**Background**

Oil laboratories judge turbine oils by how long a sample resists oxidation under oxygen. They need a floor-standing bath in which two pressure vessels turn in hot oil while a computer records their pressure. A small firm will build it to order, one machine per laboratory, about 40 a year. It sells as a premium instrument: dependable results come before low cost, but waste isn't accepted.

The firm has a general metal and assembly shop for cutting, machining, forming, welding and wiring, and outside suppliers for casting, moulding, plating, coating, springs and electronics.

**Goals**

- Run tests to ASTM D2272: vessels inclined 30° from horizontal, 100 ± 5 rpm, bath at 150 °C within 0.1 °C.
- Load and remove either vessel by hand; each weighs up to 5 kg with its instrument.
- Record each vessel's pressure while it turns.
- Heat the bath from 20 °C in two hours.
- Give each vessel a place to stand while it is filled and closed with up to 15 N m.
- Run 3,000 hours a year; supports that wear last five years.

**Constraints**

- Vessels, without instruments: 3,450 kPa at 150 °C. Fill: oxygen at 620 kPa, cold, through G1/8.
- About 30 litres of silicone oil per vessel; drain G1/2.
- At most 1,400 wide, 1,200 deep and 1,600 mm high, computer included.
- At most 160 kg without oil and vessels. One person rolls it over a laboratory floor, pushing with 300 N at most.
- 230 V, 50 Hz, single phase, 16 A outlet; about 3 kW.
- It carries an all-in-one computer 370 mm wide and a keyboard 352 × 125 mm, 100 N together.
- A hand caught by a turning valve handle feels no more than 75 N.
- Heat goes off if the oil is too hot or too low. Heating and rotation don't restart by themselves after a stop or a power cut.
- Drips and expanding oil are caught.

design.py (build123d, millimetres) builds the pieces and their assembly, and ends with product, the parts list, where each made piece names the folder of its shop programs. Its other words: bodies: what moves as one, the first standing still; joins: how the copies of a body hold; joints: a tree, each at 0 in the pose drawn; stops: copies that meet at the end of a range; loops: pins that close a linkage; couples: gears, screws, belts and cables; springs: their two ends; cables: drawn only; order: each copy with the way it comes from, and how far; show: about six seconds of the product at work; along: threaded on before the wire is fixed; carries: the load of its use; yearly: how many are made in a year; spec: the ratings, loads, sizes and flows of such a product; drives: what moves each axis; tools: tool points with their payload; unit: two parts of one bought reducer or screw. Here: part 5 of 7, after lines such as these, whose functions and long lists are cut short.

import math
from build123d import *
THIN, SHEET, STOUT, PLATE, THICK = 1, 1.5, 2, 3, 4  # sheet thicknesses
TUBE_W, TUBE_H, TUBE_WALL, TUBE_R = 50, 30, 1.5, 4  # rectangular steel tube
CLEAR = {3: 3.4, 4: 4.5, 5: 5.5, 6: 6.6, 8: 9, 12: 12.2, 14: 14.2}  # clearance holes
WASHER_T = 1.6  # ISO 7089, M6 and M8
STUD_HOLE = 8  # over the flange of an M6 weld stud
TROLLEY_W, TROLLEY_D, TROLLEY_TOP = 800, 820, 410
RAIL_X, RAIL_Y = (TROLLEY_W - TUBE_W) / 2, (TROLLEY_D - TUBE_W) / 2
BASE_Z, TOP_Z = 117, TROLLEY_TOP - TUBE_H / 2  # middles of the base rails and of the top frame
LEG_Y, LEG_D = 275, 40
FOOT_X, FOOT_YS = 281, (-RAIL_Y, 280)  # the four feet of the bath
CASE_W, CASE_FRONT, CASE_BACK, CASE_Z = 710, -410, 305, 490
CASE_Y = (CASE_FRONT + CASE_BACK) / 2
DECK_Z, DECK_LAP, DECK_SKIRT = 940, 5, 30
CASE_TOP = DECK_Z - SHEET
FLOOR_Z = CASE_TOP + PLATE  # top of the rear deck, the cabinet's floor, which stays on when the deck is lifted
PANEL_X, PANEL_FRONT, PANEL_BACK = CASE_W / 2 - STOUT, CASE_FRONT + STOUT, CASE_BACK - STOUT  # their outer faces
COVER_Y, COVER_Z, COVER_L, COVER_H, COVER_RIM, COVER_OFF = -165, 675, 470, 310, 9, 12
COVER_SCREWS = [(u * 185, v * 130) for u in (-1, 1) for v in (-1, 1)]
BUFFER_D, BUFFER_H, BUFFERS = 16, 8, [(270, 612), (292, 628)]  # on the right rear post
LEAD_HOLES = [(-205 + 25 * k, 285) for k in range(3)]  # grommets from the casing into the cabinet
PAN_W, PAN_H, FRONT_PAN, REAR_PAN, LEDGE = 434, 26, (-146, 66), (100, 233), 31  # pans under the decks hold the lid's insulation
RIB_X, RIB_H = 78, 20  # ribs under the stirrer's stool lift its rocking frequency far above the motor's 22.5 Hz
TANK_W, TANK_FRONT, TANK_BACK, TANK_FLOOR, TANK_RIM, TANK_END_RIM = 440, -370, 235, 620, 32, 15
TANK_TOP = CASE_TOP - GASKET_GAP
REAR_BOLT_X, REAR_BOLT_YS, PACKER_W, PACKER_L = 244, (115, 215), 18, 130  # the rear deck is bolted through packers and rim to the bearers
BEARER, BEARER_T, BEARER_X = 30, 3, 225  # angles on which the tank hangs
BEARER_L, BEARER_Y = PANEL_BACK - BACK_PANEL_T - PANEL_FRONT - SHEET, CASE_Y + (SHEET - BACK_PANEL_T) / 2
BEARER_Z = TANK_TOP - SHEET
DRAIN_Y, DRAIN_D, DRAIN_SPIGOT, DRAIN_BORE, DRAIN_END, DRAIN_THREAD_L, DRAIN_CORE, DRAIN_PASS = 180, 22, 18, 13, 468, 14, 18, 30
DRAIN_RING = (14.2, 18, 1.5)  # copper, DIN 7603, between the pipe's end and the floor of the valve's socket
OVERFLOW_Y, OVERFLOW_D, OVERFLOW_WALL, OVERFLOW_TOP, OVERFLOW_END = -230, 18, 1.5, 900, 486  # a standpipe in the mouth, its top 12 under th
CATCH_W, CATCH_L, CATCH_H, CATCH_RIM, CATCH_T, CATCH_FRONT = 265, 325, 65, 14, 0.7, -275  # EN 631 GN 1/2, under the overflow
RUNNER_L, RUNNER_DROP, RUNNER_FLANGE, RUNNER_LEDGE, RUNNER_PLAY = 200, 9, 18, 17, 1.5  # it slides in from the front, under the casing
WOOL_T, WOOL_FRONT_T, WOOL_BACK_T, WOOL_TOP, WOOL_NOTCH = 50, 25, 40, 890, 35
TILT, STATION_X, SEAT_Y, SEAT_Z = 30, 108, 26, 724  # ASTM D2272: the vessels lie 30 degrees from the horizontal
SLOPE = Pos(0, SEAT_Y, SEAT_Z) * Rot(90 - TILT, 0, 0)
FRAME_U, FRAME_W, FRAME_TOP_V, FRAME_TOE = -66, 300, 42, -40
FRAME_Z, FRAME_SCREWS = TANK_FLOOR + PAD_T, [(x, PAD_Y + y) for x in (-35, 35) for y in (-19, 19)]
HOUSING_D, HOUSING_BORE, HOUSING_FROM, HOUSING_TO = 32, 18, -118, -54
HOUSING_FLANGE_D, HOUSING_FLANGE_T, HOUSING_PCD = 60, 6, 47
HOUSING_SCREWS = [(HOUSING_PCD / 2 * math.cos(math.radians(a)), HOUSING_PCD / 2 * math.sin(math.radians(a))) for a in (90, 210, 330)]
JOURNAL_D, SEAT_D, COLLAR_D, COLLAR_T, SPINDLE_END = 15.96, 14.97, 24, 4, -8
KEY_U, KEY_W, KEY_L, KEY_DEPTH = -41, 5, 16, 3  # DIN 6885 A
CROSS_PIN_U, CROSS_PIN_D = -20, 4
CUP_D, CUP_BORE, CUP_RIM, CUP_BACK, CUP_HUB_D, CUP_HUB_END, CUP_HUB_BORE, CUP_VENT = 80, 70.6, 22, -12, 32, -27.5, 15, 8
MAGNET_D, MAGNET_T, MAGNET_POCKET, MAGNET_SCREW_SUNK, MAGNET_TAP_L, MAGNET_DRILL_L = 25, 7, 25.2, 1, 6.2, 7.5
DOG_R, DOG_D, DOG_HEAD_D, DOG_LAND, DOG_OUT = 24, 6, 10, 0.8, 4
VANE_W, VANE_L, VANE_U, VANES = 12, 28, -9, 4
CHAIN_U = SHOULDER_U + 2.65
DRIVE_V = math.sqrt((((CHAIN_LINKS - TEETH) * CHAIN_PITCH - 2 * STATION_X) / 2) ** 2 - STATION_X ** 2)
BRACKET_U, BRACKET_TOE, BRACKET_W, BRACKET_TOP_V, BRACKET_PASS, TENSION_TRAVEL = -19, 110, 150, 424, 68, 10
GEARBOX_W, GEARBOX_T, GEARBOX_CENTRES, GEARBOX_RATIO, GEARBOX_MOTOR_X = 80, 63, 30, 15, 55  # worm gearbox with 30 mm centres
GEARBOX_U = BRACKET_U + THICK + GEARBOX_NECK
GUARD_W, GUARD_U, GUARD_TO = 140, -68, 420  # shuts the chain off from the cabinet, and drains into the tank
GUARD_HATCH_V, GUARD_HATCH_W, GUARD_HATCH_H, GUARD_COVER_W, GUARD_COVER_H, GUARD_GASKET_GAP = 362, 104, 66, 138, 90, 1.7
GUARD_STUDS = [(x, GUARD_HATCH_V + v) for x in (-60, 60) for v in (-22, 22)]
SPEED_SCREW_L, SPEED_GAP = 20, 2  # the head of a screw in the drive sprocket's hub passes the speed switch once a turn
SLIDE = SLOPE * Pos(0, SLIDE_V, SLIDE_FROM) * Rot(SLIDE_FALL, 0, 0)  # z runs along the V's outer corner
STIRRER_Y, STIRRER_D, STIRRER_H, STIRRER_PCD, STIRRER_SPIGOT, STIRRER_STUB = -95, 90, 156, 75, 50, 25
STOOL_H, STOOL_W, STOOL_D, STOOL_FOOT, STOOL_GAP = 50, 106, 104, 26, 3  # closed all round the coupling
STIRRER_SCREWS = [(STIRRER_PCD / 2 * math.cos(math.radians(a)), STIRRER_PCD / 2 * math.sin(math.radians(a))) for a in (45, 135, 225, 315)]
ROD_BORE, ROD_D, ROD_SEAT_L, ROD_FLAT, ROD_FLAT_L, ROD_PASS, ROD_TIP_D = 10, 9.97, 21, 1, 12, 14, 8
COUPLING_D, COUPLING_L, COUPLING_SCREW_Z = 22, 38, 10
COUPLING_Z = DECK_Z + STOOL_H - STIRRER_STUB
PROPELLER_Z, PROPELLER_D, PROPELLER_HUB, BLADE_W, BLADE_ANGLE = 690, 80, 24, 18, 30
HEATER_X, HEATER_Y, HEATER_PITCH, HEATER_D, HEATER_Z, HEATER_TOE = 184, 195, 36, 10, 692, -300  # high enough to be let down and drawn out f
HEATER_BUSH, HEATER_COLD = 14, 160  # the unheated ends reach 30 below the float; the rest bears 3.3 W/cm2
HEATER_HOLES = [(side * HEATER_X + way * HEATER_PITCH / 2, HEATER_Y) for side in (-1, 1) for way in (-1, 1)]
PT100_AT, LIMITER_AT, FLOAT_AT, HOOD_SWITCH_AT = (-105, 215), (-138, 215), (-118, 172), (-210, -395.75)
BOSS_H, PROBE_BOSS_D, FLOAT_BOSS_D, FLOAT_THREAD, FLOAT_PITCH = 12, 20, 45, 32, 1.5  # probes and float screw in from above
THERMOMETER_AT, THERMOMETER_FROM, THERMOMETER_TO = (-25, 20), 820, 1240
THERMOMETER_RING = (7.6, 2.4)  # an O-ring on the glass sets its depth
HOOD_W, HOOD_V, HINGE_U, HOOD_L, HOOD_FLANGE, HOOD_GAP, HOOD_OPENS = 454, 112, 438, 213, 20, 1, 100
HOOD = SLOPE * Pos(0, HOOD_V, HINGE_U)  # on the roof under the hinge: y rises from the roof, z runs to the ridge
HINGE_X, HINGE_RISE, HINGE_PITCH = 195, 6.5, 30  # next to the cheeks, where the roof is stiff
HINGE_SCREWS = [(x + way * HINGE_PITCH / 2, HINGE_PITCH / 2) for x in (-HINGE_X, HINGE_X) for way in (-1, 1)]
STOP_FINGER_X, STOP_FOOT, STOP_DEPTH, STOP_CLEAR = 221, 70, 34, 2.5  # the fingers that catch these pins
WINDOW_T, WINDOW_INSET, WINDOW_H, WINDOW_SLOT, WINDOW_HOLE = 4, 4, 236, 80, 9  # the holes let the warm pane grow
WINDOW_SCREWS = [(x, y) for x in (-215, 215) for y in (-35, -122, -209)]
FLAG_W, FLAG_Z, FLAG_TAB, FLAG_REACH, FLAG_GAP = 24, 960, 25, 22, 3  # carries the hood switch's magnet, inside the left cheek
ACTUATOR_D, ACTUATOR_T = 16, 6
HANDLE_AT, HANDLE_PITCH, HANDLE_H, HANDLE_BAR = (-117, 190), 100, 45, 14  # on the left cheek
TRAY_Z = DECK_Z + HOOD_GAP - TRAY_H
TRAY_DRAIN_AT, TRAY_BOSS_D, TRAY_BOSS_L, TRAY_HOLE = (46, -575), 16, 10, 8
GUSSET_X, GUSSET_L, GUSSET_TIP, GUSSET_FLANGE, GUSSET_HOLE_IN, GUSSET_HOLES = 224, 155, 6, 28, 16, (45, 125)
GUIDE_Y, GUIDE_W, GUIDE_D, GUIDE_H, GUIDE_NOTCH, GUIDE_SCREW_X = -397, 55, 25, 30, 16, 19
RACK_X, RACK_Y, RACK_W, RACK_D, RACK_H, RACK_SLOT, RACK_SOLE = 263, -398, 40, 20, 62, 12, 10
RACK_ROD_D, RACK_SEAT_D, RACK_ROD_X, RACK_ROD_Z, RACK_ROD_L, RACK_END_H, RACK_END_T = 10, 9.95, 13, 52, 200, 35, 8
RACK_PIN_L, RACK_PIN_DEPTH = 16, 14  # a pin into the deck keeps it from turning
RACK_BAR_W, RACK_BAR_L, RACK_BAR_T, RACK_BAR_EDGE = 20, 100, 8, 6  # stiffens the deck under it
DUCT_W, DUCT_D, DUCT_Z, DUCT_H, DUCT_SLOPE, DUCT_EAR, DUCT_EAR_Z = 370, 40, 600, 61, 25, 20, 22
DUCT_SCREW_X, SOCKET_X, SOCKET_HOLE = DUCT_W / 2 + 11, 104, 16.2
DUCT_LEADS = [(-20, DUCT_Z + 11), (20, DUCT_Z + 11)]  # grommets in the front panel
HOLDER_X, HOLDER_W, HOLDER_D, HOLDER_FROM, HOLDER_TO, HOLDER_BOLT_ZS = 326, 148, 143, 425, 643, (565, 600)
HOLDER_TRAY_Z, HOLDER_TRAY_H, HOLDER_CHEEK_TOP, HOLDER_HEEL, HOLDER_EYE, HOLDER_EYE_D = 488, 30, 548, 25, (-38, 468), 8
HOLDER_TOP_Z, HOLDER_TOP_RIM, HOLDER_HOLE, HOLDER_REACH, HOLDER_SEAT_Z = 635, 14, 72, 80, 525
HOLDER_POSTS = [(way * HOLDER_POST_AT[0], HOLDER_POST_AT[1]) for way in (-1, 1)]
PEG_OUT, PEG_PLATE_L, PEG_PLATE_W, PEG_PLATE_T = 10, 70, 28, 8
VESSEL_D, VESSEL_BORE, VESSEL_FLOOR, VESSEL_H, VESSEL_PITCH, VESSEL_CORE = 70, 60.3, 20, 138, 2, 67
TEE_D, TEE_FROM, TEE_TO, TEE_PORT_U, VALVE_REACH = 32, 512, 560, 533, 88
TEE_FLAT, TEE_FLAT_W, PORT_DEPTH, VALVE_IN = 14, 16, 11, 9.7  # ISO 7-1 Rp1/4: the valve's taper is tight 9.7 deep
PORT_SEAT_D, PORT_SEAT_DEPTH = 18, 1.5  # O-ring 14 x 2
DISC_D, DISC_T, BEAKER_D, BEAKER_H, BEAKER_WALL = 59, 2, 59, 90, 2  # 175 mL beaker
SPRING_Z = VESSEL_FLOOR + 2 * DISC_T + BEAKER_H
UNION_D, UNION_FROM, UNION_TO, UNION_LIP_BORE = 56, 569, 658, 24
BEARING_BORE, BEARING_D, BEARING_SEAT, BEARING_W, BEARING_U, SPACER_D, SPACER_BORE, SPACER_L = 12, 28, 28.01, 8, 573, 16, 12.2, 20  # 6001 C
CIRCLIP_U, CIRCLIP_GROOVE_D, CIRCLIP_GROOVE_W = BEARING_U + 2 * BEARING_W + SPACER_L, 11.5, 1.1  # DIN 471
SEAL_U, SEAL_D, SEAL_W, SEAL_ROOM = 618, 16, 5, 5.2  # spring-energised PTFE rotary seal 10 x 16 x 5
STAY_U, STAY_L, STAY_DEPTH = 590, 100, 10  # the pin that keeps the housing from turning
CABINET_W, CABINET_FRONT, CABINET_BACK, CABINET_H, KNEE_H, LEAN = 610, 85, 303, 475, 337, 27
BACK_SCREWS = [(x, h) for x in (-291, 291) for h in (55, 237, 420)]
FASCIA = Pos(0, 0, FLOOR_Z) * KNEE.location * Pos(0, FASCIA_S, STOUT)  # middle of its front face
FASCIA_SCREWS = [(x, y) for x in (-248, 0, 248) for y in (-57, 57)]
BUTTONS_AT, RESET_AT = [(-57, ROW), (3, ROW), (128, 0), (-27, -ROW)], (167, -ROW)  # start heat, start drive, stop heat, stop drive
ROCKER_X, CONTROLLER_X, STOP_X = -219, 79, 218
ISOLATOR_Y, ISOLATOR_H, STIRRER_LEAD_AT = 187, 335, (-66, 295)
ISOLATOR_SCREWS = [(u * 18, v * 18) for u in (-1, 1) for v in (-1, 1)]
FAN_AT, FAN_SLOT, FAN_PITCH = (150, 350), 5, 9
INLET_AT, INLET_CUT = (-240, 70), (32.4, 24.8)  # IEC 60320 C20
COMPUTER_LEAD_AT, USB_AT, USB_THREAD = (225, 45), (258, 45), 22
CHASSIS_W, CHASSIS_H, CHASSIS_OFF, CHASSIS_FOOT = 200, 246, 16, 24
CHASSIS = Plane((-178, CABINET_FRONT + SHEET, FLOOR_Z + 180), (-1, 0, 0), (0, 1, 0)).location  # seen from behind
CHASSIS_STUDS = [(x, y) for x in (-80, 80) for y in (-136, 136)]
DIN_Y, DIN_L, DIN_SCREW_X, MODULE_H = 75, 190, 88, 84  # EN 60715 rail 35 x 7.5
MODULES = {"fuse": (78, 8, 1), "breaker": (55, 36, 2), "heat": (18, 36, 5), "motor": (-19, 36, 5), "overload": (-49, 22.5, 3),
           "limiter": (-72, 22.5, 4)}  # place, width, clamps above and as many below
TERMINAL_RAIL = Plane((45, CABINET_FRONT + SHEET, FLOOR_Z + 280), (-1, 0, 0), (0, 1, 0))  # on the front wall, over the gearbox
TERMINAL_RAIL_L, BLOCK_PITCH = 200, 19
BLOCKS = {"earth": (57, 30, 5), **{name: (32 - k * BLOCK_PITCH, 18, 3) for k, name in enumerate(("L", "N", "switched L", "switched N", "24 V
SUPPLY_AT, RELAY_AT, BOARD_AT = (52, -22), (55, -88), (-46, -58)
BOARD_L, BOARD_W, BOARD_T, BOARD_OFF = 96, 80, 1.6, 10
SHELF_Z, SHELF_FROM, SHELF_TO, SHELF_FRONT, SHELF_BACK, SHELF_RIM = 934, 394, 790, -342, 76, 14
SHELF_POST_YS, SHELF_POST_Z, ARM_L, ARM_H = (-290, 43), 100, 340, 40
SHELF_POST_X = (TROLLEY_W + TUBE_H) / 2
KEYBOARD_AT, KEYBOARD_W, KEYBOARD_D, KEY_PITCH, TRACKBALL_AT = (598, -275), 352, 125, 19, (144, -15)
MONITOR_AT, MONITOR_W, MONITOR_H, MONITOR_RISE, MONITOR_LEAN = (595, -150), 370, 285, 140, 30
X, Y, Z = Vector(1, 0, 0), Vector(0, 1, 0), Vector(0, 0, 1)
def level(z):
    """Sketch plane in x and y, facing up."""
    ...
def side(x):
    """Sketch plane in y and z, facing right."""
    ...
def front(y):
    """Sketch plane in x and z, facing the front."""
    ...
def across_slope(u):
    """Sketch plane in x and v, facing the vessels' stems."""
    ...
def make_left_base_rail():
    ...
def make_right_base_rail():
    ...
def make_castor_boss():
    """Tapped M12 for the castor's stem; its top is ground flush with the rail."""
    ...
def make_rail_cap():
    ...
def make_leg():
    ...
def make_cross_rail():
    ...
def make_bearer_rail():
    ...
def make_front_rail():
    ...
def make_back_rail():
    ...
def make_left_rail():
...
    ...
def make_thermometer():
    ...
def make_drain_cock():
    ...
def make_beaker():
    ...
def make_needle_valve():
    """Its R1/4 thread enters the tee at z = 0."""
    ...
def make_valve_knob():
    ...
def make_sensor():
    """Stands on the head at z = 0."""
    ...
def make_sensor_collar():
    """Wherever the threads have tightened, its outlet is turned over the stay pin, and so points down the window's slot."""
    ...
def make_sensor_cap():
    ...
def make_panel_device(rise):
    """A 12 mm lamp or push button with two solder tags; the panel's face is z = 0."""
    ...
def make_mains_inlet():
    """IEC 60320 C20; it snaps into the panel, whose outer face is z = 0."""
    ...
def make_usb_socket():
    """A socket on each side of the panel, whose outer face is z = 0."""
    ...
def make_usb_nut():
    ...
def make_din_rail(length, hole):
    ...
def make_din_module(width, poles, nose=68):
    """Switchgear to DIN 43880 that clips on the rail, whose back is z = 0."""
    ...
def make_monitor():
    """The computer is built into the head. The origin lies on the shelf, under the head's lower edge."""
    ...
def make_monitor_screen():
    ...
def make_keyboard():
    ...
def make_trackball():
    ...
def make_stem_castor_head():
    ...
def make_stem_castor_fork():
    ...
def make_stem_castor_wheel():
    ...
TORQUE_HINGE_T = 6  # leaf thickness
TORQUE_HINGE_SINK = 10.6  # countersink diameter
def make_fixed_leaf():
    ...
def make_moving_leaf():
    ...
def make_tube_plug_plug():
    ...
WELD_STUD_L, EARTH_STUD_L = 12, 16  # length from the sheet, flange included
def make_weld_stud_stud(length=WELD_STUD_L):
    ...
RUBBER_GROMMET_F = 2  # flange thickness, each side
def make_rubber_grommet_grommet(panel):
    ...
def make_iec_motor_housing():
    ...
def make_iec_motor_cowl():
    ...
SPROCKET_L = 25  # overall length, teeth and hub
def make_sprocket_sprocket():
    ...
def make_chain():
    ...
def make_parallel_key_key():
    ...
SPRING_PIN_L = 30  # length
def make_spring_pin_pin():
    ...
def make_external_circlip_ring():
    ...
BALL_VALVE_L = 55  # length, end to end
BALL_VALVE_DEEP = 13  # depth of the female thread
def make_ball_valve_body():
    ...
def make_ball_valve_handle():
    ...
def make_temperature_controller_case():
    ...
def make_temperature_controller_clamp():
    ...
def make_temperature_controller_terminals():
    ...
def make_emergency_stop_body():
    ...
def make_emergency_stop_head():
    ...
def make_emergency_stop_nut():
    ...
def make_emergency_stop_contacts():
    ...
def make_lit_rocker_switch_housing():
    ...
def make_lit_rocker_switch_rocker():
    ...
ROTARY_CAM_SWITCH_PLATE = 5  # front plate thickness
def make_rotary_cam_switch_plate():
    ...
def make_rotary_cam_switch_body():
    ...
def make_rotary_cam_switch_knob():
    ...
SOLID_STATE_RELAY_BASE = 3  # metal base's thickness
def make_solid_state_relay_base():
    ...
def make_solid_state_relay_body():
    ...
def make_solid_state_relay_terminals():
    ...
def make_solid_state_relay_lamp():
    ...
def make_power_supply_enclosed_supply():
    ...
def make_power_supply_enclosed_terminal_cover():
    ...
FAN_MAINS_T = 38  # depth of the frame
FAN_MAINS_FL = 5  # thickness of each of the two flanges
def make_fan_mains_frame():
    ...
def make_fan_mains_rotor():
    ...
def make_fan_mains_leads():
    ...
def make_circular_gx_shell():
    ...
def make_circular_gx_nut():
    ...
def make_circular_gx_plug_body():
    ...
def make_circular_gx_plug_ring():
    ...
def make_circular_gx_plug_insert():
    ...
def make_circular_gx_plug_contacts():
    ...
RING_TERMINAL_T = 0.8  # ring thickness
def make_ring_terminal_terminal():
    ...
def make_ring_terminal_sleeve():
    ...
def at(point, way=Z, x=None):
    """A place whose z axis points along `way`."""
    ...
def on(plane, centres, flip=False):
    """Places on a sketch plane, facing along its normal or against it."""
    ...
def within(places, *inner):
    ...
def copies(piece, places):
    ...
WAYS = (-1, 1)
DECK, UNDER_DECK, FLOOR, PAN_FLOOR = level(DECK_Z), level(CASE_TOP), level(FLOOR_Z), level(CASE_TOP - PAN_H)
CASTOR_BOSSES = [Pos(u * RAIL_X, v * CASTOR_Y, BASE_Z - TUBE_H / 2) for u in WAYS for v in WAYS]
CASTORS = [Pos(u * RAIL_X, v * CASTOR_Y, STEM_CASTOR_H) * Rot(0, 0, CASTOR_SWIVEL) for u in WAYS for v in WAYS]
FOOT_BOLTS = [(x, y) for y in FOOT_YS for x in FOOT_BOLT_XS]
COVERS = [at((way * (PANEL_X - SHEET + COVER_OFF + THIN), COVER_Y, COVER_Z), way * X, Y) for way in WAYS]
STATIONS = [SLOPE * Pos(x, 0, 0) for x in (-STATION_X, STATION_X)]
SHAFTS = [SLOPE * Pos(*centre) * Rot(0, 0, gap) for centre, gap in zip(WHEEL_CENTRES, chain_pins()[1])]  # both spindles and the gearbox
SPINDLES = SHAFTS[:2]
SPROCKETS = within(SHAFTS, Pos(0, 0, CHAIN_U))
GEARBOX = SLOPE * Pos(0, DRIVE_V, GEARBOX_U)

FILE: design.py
MOTOR = at((GEARBOX * WORM.offset(GEARBOX_MOTOR_X).location).position, -X, Z)
BRACKET_BACK, GUARD_BACK = across_slope(BRACKET_U), across_slope(GUARD_U)
GUARD_SEATS = on(GUARD_BACK.offset(-GUARD_GASKET_GAP - STOUT), GUARD_STUDS, True)
STIRRER = Pos(0, STIRRER_Y, DECK_Z + STOOL_H)
COUPLING = Pos(0, STIRRER_Y, COUPLING_Z)
HOOD_SWITCH = Pos(*HOOD_SWITCH_AT, FLAG_Z - ACTUATOR_T - FLAG_GAP)
SPEED_SWITCH = SLOPE * at((-SEAT_D / 2 - SPEED_SCREW_L - CAP_HEADS[5][1] - SPEED_GAP, DRIVE_V, SPEED_U), X)
SPEED_WALL = SLOPE * at((-GUARD_W / 2, DRIVE_V, SPEED_U), X)
HANDLE = HOOD * at((-HOOD_W / 2, *HANDLE_AT), -X, Y)
HINGES = [HOOD * at((x, 0, 0), Y, Z) for x in (-HINGE_X, HINGE_X)]
ROOF, HOOD_FRONT = Plane(HOOD * Rot(-90, 0, 0)), Plane(HOOD).offset(HOOD_L)
HINGE_SPOTS = [(x, way * z) for way in (1, -1) for x, z in HINGE_SCREWS]  # on the saddle, then on the hood
RACK = Pos(RACK_X, RACK_Y, DECK_Z)
DUCT = Pos(0, PANEL_FRONT, DUCT_Z)
SOCKETS = [DUCT * DUCT_TOP.location * Pos(x, 0, -SHEET) for x in (-SOCKET_X, SOCKET_X)]
PLUGS = within(SOCKETS, Pos(0, 0, 1))
HOLDERS = [Pos(way * HOLDER_X, CASE_FRONT, 0) for way in WAYS]
HOLDER_FLOOR = HOLDER_TRAY_Z + SHEET
VALVE_AZIMUTH, STAY_AZIMUTH = 200, 205
PEG_PLATES = within(HOLDERS, Pos(0, -HOLDER_REACH, HOLDER_FLOOR) * Rot(0, 0, VALVE_AZIMUTH))
VESSELS = [HOLDERS[0] * Pos(0, -HOLDER_REACH, HOLDER_SEAT_Z) * Rot(0, 0, VALVE_AZIMUTH), SPINDLES[1]]
TRANSDUCERS = [HOLDERS[0] * Pos(0, -HOLDER_REACH, HOLDER_SEAT_Z) * Rot(0, 0, STAY_AZIMUTH), STATIONS[1]]
VALVES = within(VESSELS, at((TEE_FLAT, 0, TEE_PORT_U), X, Y))
BEARINGS = [Pos(0, 0, BEARING_U), Pos(0, 0, CIRCLIP_U - BEARING_W)]
SENSORS = within(TRANSDUCERS, Pos(0, 0, UNION_TO))
DRAIN_VALVE = at((0, DRAIN_Y, DRAIN_END - DRAIN_RING[2] + BALL_VALVE_DEEP - BALL_VALVE_L / 2), Y, -Z)
CATCH = Pos(0, CATCH_FRONT + CATCH_L / 2, CASE_Z)
RUNNERS = [CATCH * at(out * (half - CATCH_RIM + RUNNER_LEDGE), Z, out)
           for out, half in ((-X, CATCH_W / 2 + RUNNER_PLAY), (X, CATCH_W / 2 + RUNNER_PLAY), (Y, CATCH_L / 2))]  # the third stops the pan
CABINET = Pos(0, 0, FLOOR_Z)
BACK_IN, BACK_OUT = [front(y).shift_origin((0, y, FLOOR_Z)) for y in (CABINET_BACK, CABINET_BACK + SHEET)]
PANEL = Plane(FASCIA)
LAMPS, BUTTONS = on(PANEL, GREEN_LAMPS + RED_LAMPS), on(PANEL, BUTTONS_AT + [RESET_AT])
ROCKER, CONTROLLER, STOP = FASCIA * Pos(ROCKER_X, 0) * Rot(0, 0, 90), FASCIA * Pos(CONTROLLER_X, 0), FASCIA * Pos(STOP_X, 0)
ISOLATOR = at((CABINET_W / 2, ISOLATOR_Y, FLOOR_Z + ISOLATOR_H), X, Y)
FAN, INLET = BACK_IN.location * Pos(*FAN_AT, FAN_MAINS_T) * Rot(0, 180, 0), on(BACK_OUT, [INLET_AT], True)[0]
GEAR_FACE, GEAR_BACK = Plane(CHASSIS).offset(CHASSIS_OFF), Plane(CHASSIS).offset(CHASSIS_OFF - STOUT)  # of the chassis
MODULE = {**{name: GEAR_FACE.location * Pos(x, DIN_Y) for name, (x, *_) in MODULES.items()}, **{name: TERMINAL_RAIL.location * Pos(x, 0) for name, (x, *_) in BLOCKS.items()}}
RAIL_STUDS = on(TERMINAL_RAIL, [(-DIN_SCREW_X, 0), (DIN_SCREW_X, 0)])
USB = on(BACK_OUT, [USB_AT], True)[0]
SUPPLY, RELAY = on(GEAR_FACE, [SUPPLY_AT, RELAY_AT])
BOARD = GEAR_BACK.location * Pos(*BOARD_AT, BOARD_OFF)
EARTHS = [at((-255, 250, FLOOR_Z), Z, X), at((-60, CABINET_FRONT + SHEET, FLOOR_Z + 80), Y, Z), at((-190, CABINET_BACK, FLOOR_Z + 70), -Y, Z),
          FASCIA * at((30, -28, -STOUT), -Z, Y)]
EARTH_RING_Z = 2 * WASHER_T
EARTH_TOPS = within(EARTHS, Pos(0, 0, EARTH_RING_Z + RING_TERMINAL_T))
CHASSIS_SEATS = on(Plane(CHASSIS).offset(STOUT), CHASSIS_STUDS)
SHELF_BOLTS = [(y, z) for y in SHELF_POST_YS for z in (BASE_Z, TOP_Z)]
SHELF_OUT, SHELF_IN = side(TROLLEY_W / 2 + TUBE_H), side(TROLLEY_W / 2 - TUBE_W)
ARM_Z = SHELF_Z - SHEET - ARM_H / 2
MONITOR, KEYBOARD = Pos(*MONITOR_AT, SHELF_Z), Pos(*KEYBOARD_AT, SHELF_Z)
WOOL_Z = TANK_FLOOR - SHEET  # the slabs at the tank's ends start level with its underside
GROMMETS = on(front(PANEL_FRONT), DUCT_LEADS) + on(DECK, [THERMOMETER_AT])
GLANDS = on(front(CABINET_FRONT), [(STIRRER_LEAD_AT[0], FLOOR_Z + STIRRER_LEAD_AT[1])]) + on(BACK_OUT, [COMPUTER_LEAD_AT], True)

if __name__ == "__main__":
    assembly = Compound(children=[
        at((-RAIL_X, 0, BASE_Z), Z, Y) * make_left_base_rail(),  # Left base rail-1
        at((RAIL_X, 0, BASE_Z), Z, Y) * make_right_base_rail(),  # Right base rail-1
        *copies(make_rail_cap(), [at((u * RAIL_X, v * (TROLLEY_D / 2 - STOUT), BASE_Z), v * Y, X) for u in WAYS for v in WAYS]),  # Rail cap
        Pos(0, 0, BASE_Z) * make_cross_rail(),  # Cross rail-1
        *copies(make_leg(), [at((u * RAIL_X, v * LEG_Y, (BASE_Z + TOP_Z) / 2), Y, Z) for u in WAYS for v in WAYS]),  # Leg
        Pos(0, -RAIL_Y, TOP_Z) * make_front_rail(),  # Front rail-1
        at((0, RAIL_Y, TOP_Z), Z, -X) * make_back_rail(),  # Back rail-1
        at((-RAIL_X, 0, TOP_Z), Z, -Y) * make_left_rail(),  # Left rail-1
        at((RAIL_X, 0, TOP_Z), Z, Y) * make_right_rail(),  # Right rail-1
        Pos(0, FOOT_YS[1], TOP_Z) * make_bearer_rail(),  # Bearer rail-1
        *copies(make_rail_sleeve(), on(SHELF_IN, SHELF_BOLTS)),  # Rail sleeve
        *copies(make_castor_boss(), CASTOR_BOSSES),  # Castor boss
        *copies(make_stem_castor_head(), CASTORS),  # Castor head
        *copies(make_stem_castor_fork(), CASTORS),  # Castor fork
        *copies(make_stem_castor_wheel(), CASTORS),  # Castor wheel

        Pos(0, CASE_Y, CASE_Z) * make_casing_floor(),  # Casing floor-1
        *copies(make_bath_foot(), [at((u * FOOT_X, y, TROLLEY_TOP), Z, v * X) for y, v in zip(FOOT_YS, (1, -1)) for u in WAYS]),  # Bath foot
        *copies(make_clinch_nut(6), on(level(TROLLEY_TOP + PLATE), FOOT_BOLTS)),  # Foot nut
        *copies(make_washer(6, THICK_WASHERS), on(level(TROLLEY_TOP - TUBE_WALL), FOOT_BOLTS, True)),  # Foot washer
        *copies(make_cap_screw(6, 16), on(level(TROLLEY_TOP - TUBE_WALL - THICK_WASHERS[6][2]), FOOT_BOLTS, True)),  # Foot screw
        *copies(make_pan_runner(), RUNNERS),  # Pan runner
        CATCH * Pos(0, 0, -RUNNER_DROP) * make_catch_pan(),  # Catch pan-1
        Pos(-CASE_W / 2, CASE_FRONT, CASE_Z) * make_left_post(),  # Left post-1
        Pos(CASE_W / 2, CASE_FRONT, CASE_Z) * make_right_post(),  # Right post-1
        *copies(make_back_post(), [at((-CASE_W / 2, CASE_BACK, CASE_Z), Z, -X), at((CASE_W / 2, CASE_BACK, CASE_Z), Z, Y)]),  # Back post
        Pos(0, PANEL_FRONT, 0) * make_front_panel(),  # Front panel-1
        Pos(0, PANEL_BACK, 0) * make_back_panel(),  # Back panel-1
        Pos(-PANEL_X, 0, 0) * make_left_panel(),  # Left panel-1
        Pos(PANEL_X, 0, 0) * make_right_panel(),  # Right panel-1
        at((-BEARER_X, BEARER_Y, BEARER_Z), -Z, -Y) * make_left_bearer(),  # Left bearer-1
        at((BEARER_X, BEARER_Y, BEARER_Z), -Z, Y) * make_right_bearer(),  # Right bearer-1
        *copies(make_clinch_nut(6), on(level(BEARER_Z - BEARER_T), REAR_BOLTS, True)),  # Bearer nut
        *copies(make_clinch_nut(5), on(front(PANEL_FRONT + SHEET), GUSSET_SCREWS, True)),  # Gusset nut
        *copies(make_clinch_nut(4), on(front(PANEL_FRONT + SHEET), DUCT_SCREWS, True)),  # Duct nut
        *copies(make_clinch_nut(6), on(front(PANEL_FRONT + SHEET), HOLDER_BOLTS, True)),  # Holder nut
        *copies(make_clinch_nut(5), on(level(CASE_TOP - SHEET), DECK_SCREWS, True)),  # Deck nut
        *copies(make_standoff(5, COVER_OFF), within(COVERS, *on(level(-THIN - COVER_OFF), COVER_SCREWS))),  # Cover standoff
        *copies(make_side_cover(), COVERS),  # Side cover
        *copies(make_button_screw(5, 10), within(COVERS, *on(Plane.XY, COVER_SCREWS))),  # Cover screw
        *copies(make_buffer(), on(side(CASE_W / 2), BUFFERS, True)),  # Buffer

        Pos(0, 0, TANK_FLOOR) * make_tank_trough(),  # Tank trough-1
        *copies(make_tank_end(), [Pos(0, TANK_FRONT, TANK_FLOOR), at((0, TANK_BACK, TANK_FLOOR), Z, -X)]),  # Tank end
        Pos(0, DRAIN_Y, TANK_FLOOR) * make_drain_pipe(),  # Drain pipe-1
        Pos(0, OVERFLOW_Y, 0) * make_overflow_pipe(),  # Overflow pipe-1
        Pos(0, DRAIN_Y, DRAIN_END - DRAIN_RING[2]) * make_drain_ring(),  # Drain ring-1
        DRAIN_VALVE * make_ball_valve_body(),  # Drain valve-1
        DRAIN_VALVE * Rot(0, 0, -90) * make_ball_valve_handle(),  # Drain lever-1
        Pos(0, TANK_Y, WOOL_Z - WOOL_T) * make_wool(TANK_W, TANK_L, WOOL_T, [(0, y - TANK_Y) for y in (DRAIN_Y, OVERFLOW_Y)]),  # Floor insulation-1
        Pos(0, TANK_FRONT - SHEET - WOOL_FRONT_T / 2, WOOL_Z) * make_wool(TANK_W, WOOL_FRONT_T, WOOL_TOP - WOOL_Z, notch=WOOL_NOTCH),  # Front insulation-1
        Pos(0, TANK_BACK + SHEET + WOOL_BACK_T / 2, WOOL_Z) * make_wool(TANK_W, WOOL_BACK_T, WOOL_TOP - WOOL_Z),  # Back insulation-1
        *copies(make_wool(WOOL_T, TANK_L, WOOL_TOP - CASE_Z - SHEET), on(level(CASE_Z + SHEET), [(way * (BEARER_X - 2 + WOOL_T / 2), TANK_Y) for way in WAYS])),  # Side insulation
        *copies(make_loading_slide(), [Pos(x, 0, 0) * SLIDE * Rot(0, 0, 45) for x in (-STATION_X, STATION_X)]),  # Loading slide
        *copies(make_slide_foot(), [Pos(x, 0, 0) for x in (-STATION_X, STATION_X)]),  # Slide foot
        Pos(0, TANK_Y, TANK_TOP) * make_rim_gasket(),  # Rim gasket-1
        Pos(0, STIRRER_Y, TANK_FLOOR) * make_guard_grid(),  # Guard grid-1
        Pos(0, 0, TANK_FLOOR) * make_frame_pad(),  # Frame pad-1

        make_spindle_frame(),  # Spindle frame-1
        *copies(make_washer(6), on(level(FRAME_Z + THICK), FRAME_SCREWS)),  # Frame washer
        *copies(make_cap_screw(6, 12), on(level(FRAME_Z + THICK + WASHER_T), FRAME_SCREWS)),  # Frame screw, thread lock
        *copies(make_bearing_housing(), STATIONS),  # Bearing housing
        *copies(make_cap_screw(4, 10), within(STATIONS, *on(level(FRAME_U - HOUSING_FLANGE_T), HOUSING_SCREWS, True))),  # Housing screw, thread lock
        *copies(make_bush(), within(STATIONS, Pos(0, 0, HOUSING_TO), at((0, 0, HOUSING_FROM), -Z))),  # Bush
        *copies(make_spindle(), SPINDLES),  # Spindle
        *copies(make_parallel_key_key(), within(SPINDLES, at((CUP_HUB_BORE / 2 - KEY_DEPTH, 0, KEY_U), X, Z))),  # Spindle key
        *copies(make_sprocket_sprocket(), SPROCKETS),  # Sprocket
        *copies(make_set_screw(5, 8), within(SPROCKETS, at((CUP_HUB_BORE / 2 - KEY_DEPTH + KEY_W + 8, 0, SPROCKET_L / 2), X), at((0, SEAT_D / 2 + 8, SPROCKET_L / 2), Y))[:-1]),  # Sprocket screw, thread lock
        SPROCKETS[2] * at((0, SEAT_D / 2 + SPEED_SCREW_L, SPROCKET_L / 2), Y) * make_cap_screw(5, SPEED_SCREW_L),  # Speed screw, thread lock-1
        *copies(make_carriage(), SPINDLES),  # Carriage
        *copies(make_vane(), within(SPINDLES, *[Rot(0, 0, 45 + 360 * k / VANES) * Pos(CUP_D / 2, 0, VANE_U) for k in range(VANES)])),  # Vane
        *copies(make_drive_pin(), within(SPINDLES, Pos(-DOG_R, 0), Pos(DOG_R, 0))),  # Drive pin
        *copies(make_magnet(), SPINDLES),  # Magnet
        *copies(make_countersunk_screw(4, 12), within(SPINDLES, Pos(0, 0, -MAGNET_SCREW_SUNK))),  # Magnet screw, thread lock
        *copies(make_spring_pin_pin(), within(SPINDLES, at((0, SPRING_PIN_L / 2, CROSS_PIN_U), Y, Z))),  # Cross pin
        SLOPE * Pos(0, 0, CHAIN_U) * make_chain(),  # Chain-1

        FLOOR.location * make_rear_deck(),  # Rear deck-1
        *copies(make_deck_packer(), on(level(TANK_TOP), [(way * REAR_BOLT_X, sum(REAR_BOLT_YS) / 2) for way in WAYS])),  # Deck packer
        *copies(make_washer(6, THICK_WASHERS), on(FLOOR, REAR_BOLTS)),  # Rear deck washer
        *copies(make_hex_bolt(6, 20), on(FLOOR.offset(THICK_WASHERS[6][2]), REAR_BOLTS)),  # Rear deck bolt, thread lock
        *copies(make_clinch_nut(5), on(UNDER_DECK, CABINET_SCREWS, True)),  # Cabinet nut
        PAN_FLOOR.location * make_rear_pan(),  # Rear pan-1
        PAN_FLOOR.offset(THIN).location * make_rear_slab(),  # Rear lid insulation-1
        Pos(0, CABINET_FRONT, TANK_TOP) * make_seam_gasket(),  # Seam gasket-1
        *copies(make_heater(), on(UNDER_DECK, [(way * HEATER_X, HEATER_Y) for way in WAYS])),  # Heater
        *copies(make_nut(HEATER_BUSH), on(FLOOR, HEATER_HOLES)),  # Gland nut
        *copies(make_probe_boss(), on(FLOOR, [PT100_AT, LIMITER_AT]) + [SPEED_WALL * Pos(0, 0, SHEET)]),  # Probe boss
        Pos(*FLOAT_AT, FLOOR_Z) * make_float_boss(),  # Float boss-1
        Pos(*PT100_AT, FLOOR_Z + BOSS_H) * make_probe(),  # Bath probe-1
        Pos(*LIMITER_AT, FLOOR_Z + BOSS_H) * make_probe(),  # Limiter probe-1
        Pos(*FLOAT_AT, FLOOR_Z + BOSS_H) * make_float_switch(),  # Float switch-1
        *copies(make_rubber_grommet_grommet(PLATE), on(FLOOR, LEAD_HOLES)),  # Deck grommet
        make_motor_bracket(),  # Motor bracket-1
        GEARBOX * make_gearbox_case(),  # Gearbox case-1
        SHAFTS[2] * Pos(0, 0, GEARBOX_U) * make_gearbox_wheel(),  # Gearbox wheel-1
        MOTOR * make_iec_motor_housing(),  # Drive motor-1
        MOTOR * make_iec_motor_cowl(),  # Drive motor cowl-1
        MOTOR * make_motor_rotor(),  # Drive rotor-1
        *copies(make_washer(6), on(BRACKET_BACK, GEARBOX_SPOTS, True)),  # Gearbox washer
        *copies(make_cap_screw(6, 16), on(BRACKET_BACK.offset(-WASHER_T), GEARBOX_SPOTS, True)),  # Gearbox bolt, thread lock
        GUARD_BACK.location * make_chain_guard(),  # Chain guard-1
        *copies(make_weld_stud_stud(), on(GUARD_BACK, GUARD_STUDS, True)),  # Guard stud
        GUARD_BACK.location * make_guard_gasket(),  # Guard gasket-1
        GUARD_BACK.offset(-GUARD_GASKET_GAP).location * make_guard_cover(),  # Guard cover-1
        *copies(make_nut(6, 1.6), GUARD_SEATS),  # Guard nut
        SPEED_SWITCH * make_proximity_switch(),  # Proximity switch-1
        HOOD_SWITCH * make_proximity_switch(),  # Hood switch-1
        *copies(make_nut(12), on(DECK, [HOOD_SWITCH_AT]) + on(UNDER_DECK, [HOOD_SWITCH_AT], True) + [SPEED_WALL * Rot(180, 0, 0)]),  # Switch nut

        DECK.location * make_deck(),  # Deck-1
        *copies(make_deck_rib(), on(UNDER_DECK, [(way * RIB_X, sum(FRONT_PAN) / 2) for way in WAYS])),  # Deck rib
        PAN_FLOOR.location * make_front_pan(),  # Front pan-1
        PAN_FLOOR.offset(THIN).location * make_front_slab(),  # Front lid insulation-1
        *copies(make_washer(5, THICK_WASHERS), on(DECK, DECK_SCREWS)),  # Deck washer
        *copies(make_button_screw(5, 10), on(DECK.offset(THICK_WASHERS[5][2]), DECK_SCREWS)),  # Deck screw
        *copies(make_clinch_nut(5), on(UNDER_DECK, STOOL_FEET, True)),  # Fitting nut
        *copies(make_clinch_nut(4), on(UNDER_DECK, GUIDE_SCREWS, True)),  # Guide nut
        *copies(make_stem_guide(), on(DECK, [(x, GUIDE_Y) for x in (-STATION_X, STATION_X)])),  # Stem guide
        *copies(make_guide_sleeve(), on(DECK, GUIDE_SCREWS)),  # Guide sleeve
        *copies(make_washer(4), on(DECK.offset(GUIDE_H), GUIDE_SCREWS)),  # Guide washer
        *copies(make_cap_screw(4, 35), on(DECK.offset(GUIDE_H + WASHERS[4][2]), GUIDE_SCREWS)),  # Guide screw, thread lock
        Pos(*THERMOMETER_AT, 0) * make_thermometer(),  # Thermometer-1
        Pos(*THERMOMETER_AT, DECK_Z + RUBBER_GROMMET_F + THERMOMETER_RING[1] / 2) * make_o_ring(*THERMOMETER_RING),  # Thermometer ring-1
        *copies(make_rubber_grommet_grommet(SHEET), GROMMETS),  # Grommet
        Pos(0, STIRRER_Y, DECK_Z) * make_stirrer_stool(),  # Stirrer stool-1
        *copies(make_cap_screw(5, 10), on(DECK.offset(PLATE), STOOL_FEET)),  # Stool screw, thread lock
        STIRRER * make_stirrer_motor(),  # Stirrer motor-1
        STIRRER * make_stirrer_plug(),  # Stirrer plug-1
        STIRRER * make_stirrer_rotor(),  # Stirrer rotor-1
        *copies(make_cap_screw(5, 12), within([STIRRER], *on(level(-PLATE), STIRRER_SCREWS, True))),  # Stirrer screw, thread lock
        COUPLING * make_coupling(),  # Coupling-1
        *copies(make_set_screw(5, 6), [COUPLING * at((0, ROD_BORE / 2 - ROD_FLAT + 6, way * COUPLING_SCREW_Z), Y) for way in WAYS]),  # Coupling screw, thread lock
        COUPLING * make_stirrer_shaft(),  # Stirrer shaft-1
        Pos(0, STIRRER_Y, PROPELLER_Z) * make_propeller(),  # Propeller-1
        RACK * Pos(0, 0, -SHEET - RACK_BAR_T) * make_rack_bar(),  # Rack bar-1
        RACK * make_rack_block(),  # Rack block-1
        RACK * Pos(-RACK_ROD_X, 0, RACK_PIN_DEPTH - RACK_PIN_L) * make_dowel(RACK_PIN_L),  # Rack pin-1
        *copies(make_rack_rod(), [RACK * at((way * RACK_ROD_X, -RACK_D / 2, RACK_ROD_Z), Y) for way in WAYS]),  # Rack rod
        RACK * at((0, RACK_ROD_L - RACK_D / 2, RACK_ROD_Z), -Y, X) * make_rack_end(),  # Rack end-1
        *copies(make_button_screw(4, 6), [RACK * Pos(way * RACK_ROD_X, 0, RACK_ROD_Z + RACK_SEAT_D / 2 + 6) for way in WAYS]),  # Rod screw

        RACK * Pos(0, 0, RACK_SOLE) * make_cap_screw(5, 20),  # Rack screw-1

        HOOD * make_saddle(),  # Saddle-1
        *copies(make_hood_stop(), [HOOD * Pos(way * STOP_FINGER_X, 0, 0) for way in WAYS]),  # Hood stop
        HOOD * make_hood(),  # Hood-1
        *copies(make_stop_pin(), [HOOD * at((way * (HOOD_W / 2 - SHEET), *stop_pin_at(0)), -way * X) for way in WAYS]),  # Stop pin
        Pos(SHEET - HOOD_W / 2, HOOD_SWITCH_AT[1], FLAG_Z) * make_switch_flag(),  # Switch flag-1
        Pos(*HOOD_SWITCH_AT, FLAG_Z) * make_hood_magnet(),  # Hood magnet-1
        Pos(*HOOD_SWITCH_AT, FLAG_Z + PLATE) * make_nut(4, 1.8),  # Hood magnet nut-1
        HANDLE * make_handle(),  # Handle-1
        *copies(make_button_screw(5, 10), within([HOOD], *on(side(SHEET - HOOD_W / 2), HANDLE_SCREWS))),  # Handle screw, thread lock
        HOOD_FRONT.location * make_window(),  # Window-1
        *copies(make_clinch_nut(4), on(HOOD_FRONT.offset(-SHEET), WINDOW_SCREWS, True)),  # Window nut
        *copies(make_window_sleeve(), on(HOOD_FRONT, WINDOW_SCREWS)),  # Window sleeve
        *copies(make_washer(4), on(HOOD_FRONT.offset(WINDOW_T), WINDOW_SCREWS)),  # Window washer
        *copies(make_button_screw(4, 10), on(HOOD_FRONT.offset(WINDOW_T + WASHERS[4][2]), WINDOW_SCREWS)),  # Window screw
        *copies(make_fixed_leaf(), HINGES),  # Fixed leaf
        *copies(make_moving_leaf(), HINGES),  # Moving leaf
        *copies(make_clinch_nut(5), on(ROOF.offset(-SHEET), HINGE_SPOTS, True)),  # Hinge nut
        *copies(make_countersunk_screw(5, 10), on(ROOF.offset(TORQUE_HINGE_T + (SUNK_HEADS[5][0] - TORQUE_HINGE_SINK) / 2), HINGE_SPOTS)),  # Hinge screw, thread lock
        Pos(0, 0, TRAY_Z) * make_drip_tray(),  # Drip tray-1
        Pos(*TRAY_DRAIN_AT, TRAY_Z) * make_tray_boss(),  # Tray boss-1
        Pos(*TRAY_DRAIN_AT, TRAY_Z - TRAY_BOSS_L) * make_drain_cock(),  # Drain cock-1
        *copies(make_transducer_fork(), [Pos(x, 0, 0) for x in (-STATION_X, STATION_X)]),  # Transducer fork
        *copies(make_gusset(), [at((-GUSSET_X, PANEL_FRONT, TRAY_Z), X, -Y), at((GUSSET_X, PANEL_FRONT, TRAY_Z), -X, -Z)]),  # Gusset
        *copies(make_washer(5, THICK_WASHERS), on(front(PANEL_FRONT - SHEET), GUSSET_SCREWS)),  # Gusset washer
        *copies(make_button_screw(5, 10), on(front(PANEL_FRONT - SHEET - THICK_WASHERS[5][2]), GUSSET_SCREWS)),  # Gusset screw

        DUCT * make_duct(),  # Duct-1
        *copies(make_button_screw(4, 8), on(front(PANEL_FRONT - SHEET), DUCT_SCREWS)),  # Duct screw
        *copies(make_circular_gx_shell(), SOCKETS),  # Socket
        *copies(make_circular_gx_nut(), within(SOCKETS, Pos(0, 0, SHEET - 2))),  # Socket nut
        *copies(make_circular_gx_plug_body(), PLUGS),  # Plug body
        *copies(make_circular_gx_plug_ring(), PLUGS),  # Plug ring
        *copies(make_circular_gx_plug_insert(), PLUGS),  # Plug insert
        *copies(make_circular_gx_plug_contacts(), PLUGS),  # Plug contacts
        *copies(make_holder_back(), HOLDERS),  # Holder back
        *copies(make_holder_cheek(), within(HOLDERS, *[Pos(way * (HOLDER_W - SHEET) / 2, 0, 0) for way in WAYS])),  # Holder cheek
        *copies(make_holder_tray(), within(HOLDERS, Pos(0, 0, HOLDER_TRAY_Z))),  # Holder tray
        *copies(make_holder_top(), within(HOLDERS, Pos(0, 0, HOLDER_TOP_Z))),  # Holder top
        *copies(make_holder_post(), within(HOLDERS, *on(level(HOLDER_FLOOR), HOLDER_POSTS))),  # Holder post
        *copies(make_button_screw(5, 10), within(HOLDERS, *on(level(HOLDER_TOP_Z), HOLDER_POSTS))),  # Post screw
        *copies(make_peg_plate(), PEG_PLATES),  # Peg plate
        *copies(make_holder_peg(), within(PEG_PLATES, *on(level(PEG_PLATE_T), [(-DOG_R, 0), (DOG_R, 0)]))),  # Holder peg
        *copies(make_cap_screw(6, 12), on(front(CASE_FRONT - PLATE), HOLDER_BOLTS)),  # Holder bolt

        *copies(make_vessel_body(), VESSELS),  # Vessel body
        *copies(make_keeper(), VESSELS),  # Keeper
        *copies(make_wear_disc(), within(VESSELS, Pos(0, 0, VESSEL_FLOOR))),  # Wear disc
        *copies(make_beaker(), within(VESSELS, Pos(0, 0, VESSEL_FLOOR + DISC_T))),  # Beaker
        *copies(make_beaker_cover(), within(VESSELS, Pos(0, 0, SPRING_Z - DISC_T))),  # Beaker cover
        *copies(make_beaker_spring(), within(VESSELS, Pos(0, 0, SPRING_Z))),  # Beaker spring
        *copies(make_vessel_lid(), VESSELS),  # Vessel lid
        *copies(make_o_ring(55, 3), within(VESSELS, Pos(0, 0, LID_GROOVE_Z))),  # Lid seal
        *copies(make_closure_ring(), VESSELS),  # Closure ring
        *copies(make_stem(), VESSELS),  # Stem
        *copies(make_valve_tee(), VESSELS),  # Valve tee
        *copies(make_needle_valve(), VALVES),  # Needle valve
        *copies(make_valve_knob(), VALVES),  # Valve knob
        *copies(make_o_ring(14, 2), within(VESSELS, Pos(0, 0, TEE_TO - PORT_SEAT_DEPTH / 2))),  # Tee seal
        *copies(make_quill(), VESSELS),  # Quill
        *copies(make_inner_ring(), within(VESSELS, *BEARINGS)),  # Bearing inner ring
        *copies(make_outer_ring(), within(TRANSDUCERS, *BEARINGS)),  # Bearing outer ring
        *copies(make_bearing_spacer(), within(VESSELS, Pos(0, 0, BEARING_U + BEARING_W))),  # Bearing spacer
        *copies(make_outer_spacer(), within(TRANSDUCERS, Pos(0, 0, BEARING_U + BEARING_W))),  # Outer spacer
        *copies(make_external_circlip_ring(), within(VESSELS, Pos(0, 0, CIRCLIP_U))),  # Circlip
        *copies(make_transducer_housing(), TRANSDUCERS),  # Transducer housing
        *copies(make_dowel(STAY_L), within(TRANSDUCERS, at((0, STAY_DEPTH - UNION_D / 2, STAY_U), -Y))),  # Stay pin
        *copies(make_transducer_head(), TRANSDUCERS),  # Transducer head
        *copies(make_seal_retainer(), TRANSDUCERS),  # Seal retainer
        *copies(make_rotary_seal(), within(TRANSDUCERS, Pos(0, 0, SEAL_U))),  # Rotary seal
        *copies(make_o_ring(14, 2), within(SENSORS, Pos(0, 0, -PORT_SEAT_DEPTH / 2))),  # Sensor seal
        *copies(make_sensor(), SENSORS),  # Pressure sensor
        *copies(make_sensor_collar(), SENSORS),  # Sensor collar
        *copies(make_sensor_cap(), SENSORS),  # Sensor cap

        CABINET * make_cabinet_shell(),  # Cabinet shell-1
        CABINET * Pos(-CABINET_W / 2, 0, 0) * make_cabinet_left(),  # Cabinet left-1
        CABINET * Pos(CABINET_W / 2, 0, 0) * make_cabinet_right(),  # Cabinet right-1
        *copies(make_washer(5, THICK_WASHERS), on(FLOOR.offset(SHEET), CABINET_SCREWS)),  # Cabinet washer
        *copies(make_cap_screw(5, 10), on(FLOOR.offset(SHEET + THICK_WASHERS[5][2]), CABINET_SCREWS)),  # Cabinet screw
        BACK_IN.location * Rot(-90, 0, 0) * make_cabinet_back(),  # Cabinet back-1
        *copies(make_clinch_nut(4), on(BACK_IN.offset(SHEET), BACK_SCREWS)),  # Back nut
        *copies(make_washer(4, THICK_WASHERS), on(BACK_OUT, BACK_SCREWS, True)),  # Back washer
        *copies(make_button_screw(4, 8), on(BACK_OUT.offset(-THICK_WASHERS[4][2]), BACK_SCREWS, True)),  # Back screw
        FASCIA * make_fascia(),  # Fascia-1
        *copies(make_clinch_nut(4), on(PANEL.offset(-STOUT - SHEET), FASCIA_SCREWS, True)),  # Fascia nut
        *copies(make_button_screw(4, 8), on(PANEL, FASCIA_SCREWS)),  # Fascia screw
        *copies(make_panel_device(2), LAMPS[:3]),  # Green lamp
        *copies(make_panel_device(2), LAMPS[3:]),  # Red lamp
        *copies(make_panel_device(4), BUTTONS[:2]),  # Black button
        *copies(make_panel_device(4), BUTTONS[2:4]),  # Off button
        BUTTONS[4] * make_panel_device(6),  # Reset button-1
        *copies(make_nut(12), within(LAMPS + BUTTONS, at((0, 0, -STOUT), -Z))),  # Device nut
        ROCKER * make_lit_rocker_switch_housing(),  # Rocker housing-1
        ROCKER * make_lit_rocker_switch_rocker(),  # Rocker-1
        CONTROLLER * make_temperature_controller_case(),  # Controller-1
        CONTROLLER * make_temperature_controller_terminals(),  # Controller terminals-1
        CONTROLLER * make_temperature_controller_clamp(),  # Controller clamp-1
        STOP * make_emergency_stop_body(),  # Stop body-1
        STOP * make_emergency_stop_head(),  # Stop head-1
        STOP * make_emergency_stop_nut(),  # Stop nut-1
        STOP * make_emergency_stop_contacts(),  # Stop contacts-1
        ISOLATOR * make_rotary_cam_switch_plate(),  # Isolator plate-1
        ISOLATOR * make_rotary_cam_switch_knob(),  # Isolator knob-1
        ISOLATOR * make_rotary_cam_switch_body(),  # Isolator body-1
        *copies(make_button_screw(4, 12), within([ISOLATOR], *on(level(ROTARY_CAM_SWITCH_PLATE - 2.5), ISOLATOR_SCREWS))),  # Isolator screw
        INLET * make_mains_inlet(),  # Mains inlet-1
        *copies(make_cable_gland(), GLANDS),  # Cable gland
        *copies(make_gland_locknut(), within(GLANDS, at((0, 0, -SHEET), -Z))),  # Gland locknut
        USB * make_usb_socket(),  # USB socket-1
        USB * at((0, 0, -SHEET), -Z) * make_usb_nut(),  # USB nut-1
        FAN * make_fan_mains_frame(),  # Fan frame-1
        FAN * make_fan_mains_rotor(),  # Fan rotor-1
        FAN * make_fan_mains_leads(),  # Fan leads-1
        *copies(make_button_screw(4, 12), on(BACK_OUT, FAN_SCREWS, True)),  # Fan screw
        *copies(make_nut(4, 1.8), on(BACK_IN.offset(FAN_MAINS_FL), FAN_SCREWS)),  # Fan nut

        CHASSIS * make_chassis(),  # Chassis-1
        *copies(make_weld_stud_stud(), on(Plane(CHASSIS), CHASSIS_STUDS)),  # Chassis stud
        *copies(make_washer(6), CHASSIS_SEATS),  # Chassis washer
        *copies(make_nut(6), within(CHASSIS_SEATS, Pos(0, 0, WASHER_T))),  # Chassis nut
        *copies(make_clinch_nut(4), on(GEAR_BACK, DIN_SCREWS + RELAY_SCREWS, True)),  # Switchgear nut
        GEAR_FACE.location * Pos(0, DIN_Y) * make_din_rail(DIN_L, CLEAR[4]),  # Mounting rail-1
        *copies(make_button_screw(4, 8), on(GEAR_FACE.offset(1), DIN_SCREWS)),  # Rail screw, thread lock
        MODULE["fuse"] * make_din_module(*MODULES["fuse"][1:], 60),  # Fuse terminal-1
        MODULE["breaker"] * make_din_module(*MODULES["breaker"][1:]),  # Circuit breaker-1
        *copies(make_din_module(*MODULES["heat"][1:]), [MODULE["heat"], MODULE["motor"]]),  # Contactor
        MODULE["overload"] * make_din_module(*MODULES["overload"][1:]),  # Overload relay-1
        MODULE["limiter"] * make_din_module(*MODULES["limiter"][1:]),  # Temperature limiter-1
        TERMINAL_RAIL.location * make_din_rail(TERMINAL_RAIL_L, STUD_HOLE),  # Terminal rail-1
        *copies(make_weld_stud_stud(), RAIL_STUDS),  # Rail stud
        *copies(make_washer(6), within(RAIL_STUDS, Pos(0, 0, 1))),  # Rail washer
        *copies(make_nut(6), within(RAIL_STUDS, Pos(0, 0, 1 + WASHER_T))),  # Rail nut
        MODULE["earth"] * make_din_module(*BLOCKS["earth"][1:], 52),  # Earth block-1
        *copies(make_din_module(*BLOCKS["L"][1:], 52), [MODULE[name] for name in BLOCKS if name != "earth"]),  # Terminal block
        RELAY * make_solid_state_relay_base(),  # Relay base-1
        RELAY * make_solid_state_relay_body(),  # Relay body-1
        RELAY * make_solid_state_relay_terminals(),  # Relay terminals-1
        RELAY * make_solid_state_relay_lamp(),  # Relay lamp-1
        *copies(make_cap_screw(4, 10), on(GEAR_FACE.offset(SOLID_STATE_RELAY_BASE), RELAY_SCREWS)),  # Relay screw
        SUPPLY * make_power_supply_enclosed_supply(),  # Power supply-1
        SUPPLY * make_power_supply_enclosed_terminal_cover(),  # Supply cover-1
        *copies(make_washer(3), on(GEAR_BACK, SUPPLY_SCREWS, True)),  # Supply washer
        *copies(make_cap_screw(3, 4), on(GEAR_BACK.offset(-WASHERS[3][2]), SUPPLY_SCREWS, True)),  # Supply screw
        *copies(make_standoff(3, BOARD_OFF), on(GEAR_BACK, BOARD_SCREWS)),  # Board standoff
        BOARD * make_logger_board(),  # Logger board-1
        *copies(make_cap_screw(3, 8), on(GEAR_BACK.offset(BOARD_OFF + BOARD_T), BOARD_SCREWS)),  # Board screw
        *copies(make_weld_stud_stud(EARTH_STUD_L), EARTHS[:1]),  # Deck earth stud
        *copies(make_weld_stud_stud(EARTH_STUD_L), EARTHS[1:3]),  # Cabinet earth stud
        *copies(make_weld_stud_stud(EARTH_STUD_L), EARTHS[3:]),  # Fascia earth stud
        *copies(make_washer(8), EARTHS),  # Earth washer
        *copies(make_washer(6), within(EARTHS, Pos(0, 0, WASHER_T)) + EARTH_TOPS),  # Ring washer
        *copies(make_ring_terminal_terminal(), within(EARTHS, Pos(0, 0, EARTH_RING_Z))),  # Earth ring
        *copies(make_ring_terminal_sleeve(), within(EARTHS, Pos(0, 0, EARTH_RING_Z))),  # Earth sleeve
        *copies(make_spring_washer(), within(EARTH_TOPS, Pos(0, 0, WASHER_T))),  # Lock washer
        *copies(make_nut(6), within(EARTH_TOPS, Pos(0, 0, WASHER_T + SPRING_WASHER[2]))),  # Earth nut

        *copies(make_shelf_post(), [at((SHELF_POST_X, y, SHELF_POST_Z + SHELF_POST_L / 2), X, Z) for y in SHELF_POST_YS]),  # Shelf post
        *copies(make_post_sleeve(), on(SHELF_OUT, SHELF_BOLTS, True)),  # Post sleeve
        *copies(make_shelf_arm(), [Pos(SHELF_OUT.origin.X + ARM_L / 2, y, ARM_Z) for y in SHELF_POST_YS]),  # Shelf arm
        *copies(make_tube_plug_plug(), [at((SHELF_OUT.origin.X + ARM_L, y, ARM_Z), X, Z) for y in SHELF_POST_YS]),  # Arm plug
        Pos(0, 0, SHELF_Z) * make_shelf(),  # Shelf-1
        *copies(make_washer(8), on(SHELF_OUT, SHELF_BOLTS) + on(SHELF_IN, SHELF_BOLTS, True)),  # Shelf washer
        *copies(make_hex_bolt(8, 100), on(SHELF_OUT.offset(WASHER_T), SHELF_BOLTS)),  # Shelf bolt
        *copies(make_nut(8, 2.4), on(SHELF_IN.offset(-WASHER_T), SHELF_BOLTS, True)),  # Shelf nut
        MONITOR * make_monitor(),  # Computer-1
        MONITOR * make_monitor_screen(),  # Screen-1
        KEYBOARD * make_keyboard(),  # Keyboard-1
        KEYBOARD * make_trackball(),  # Trackball-1
    ])
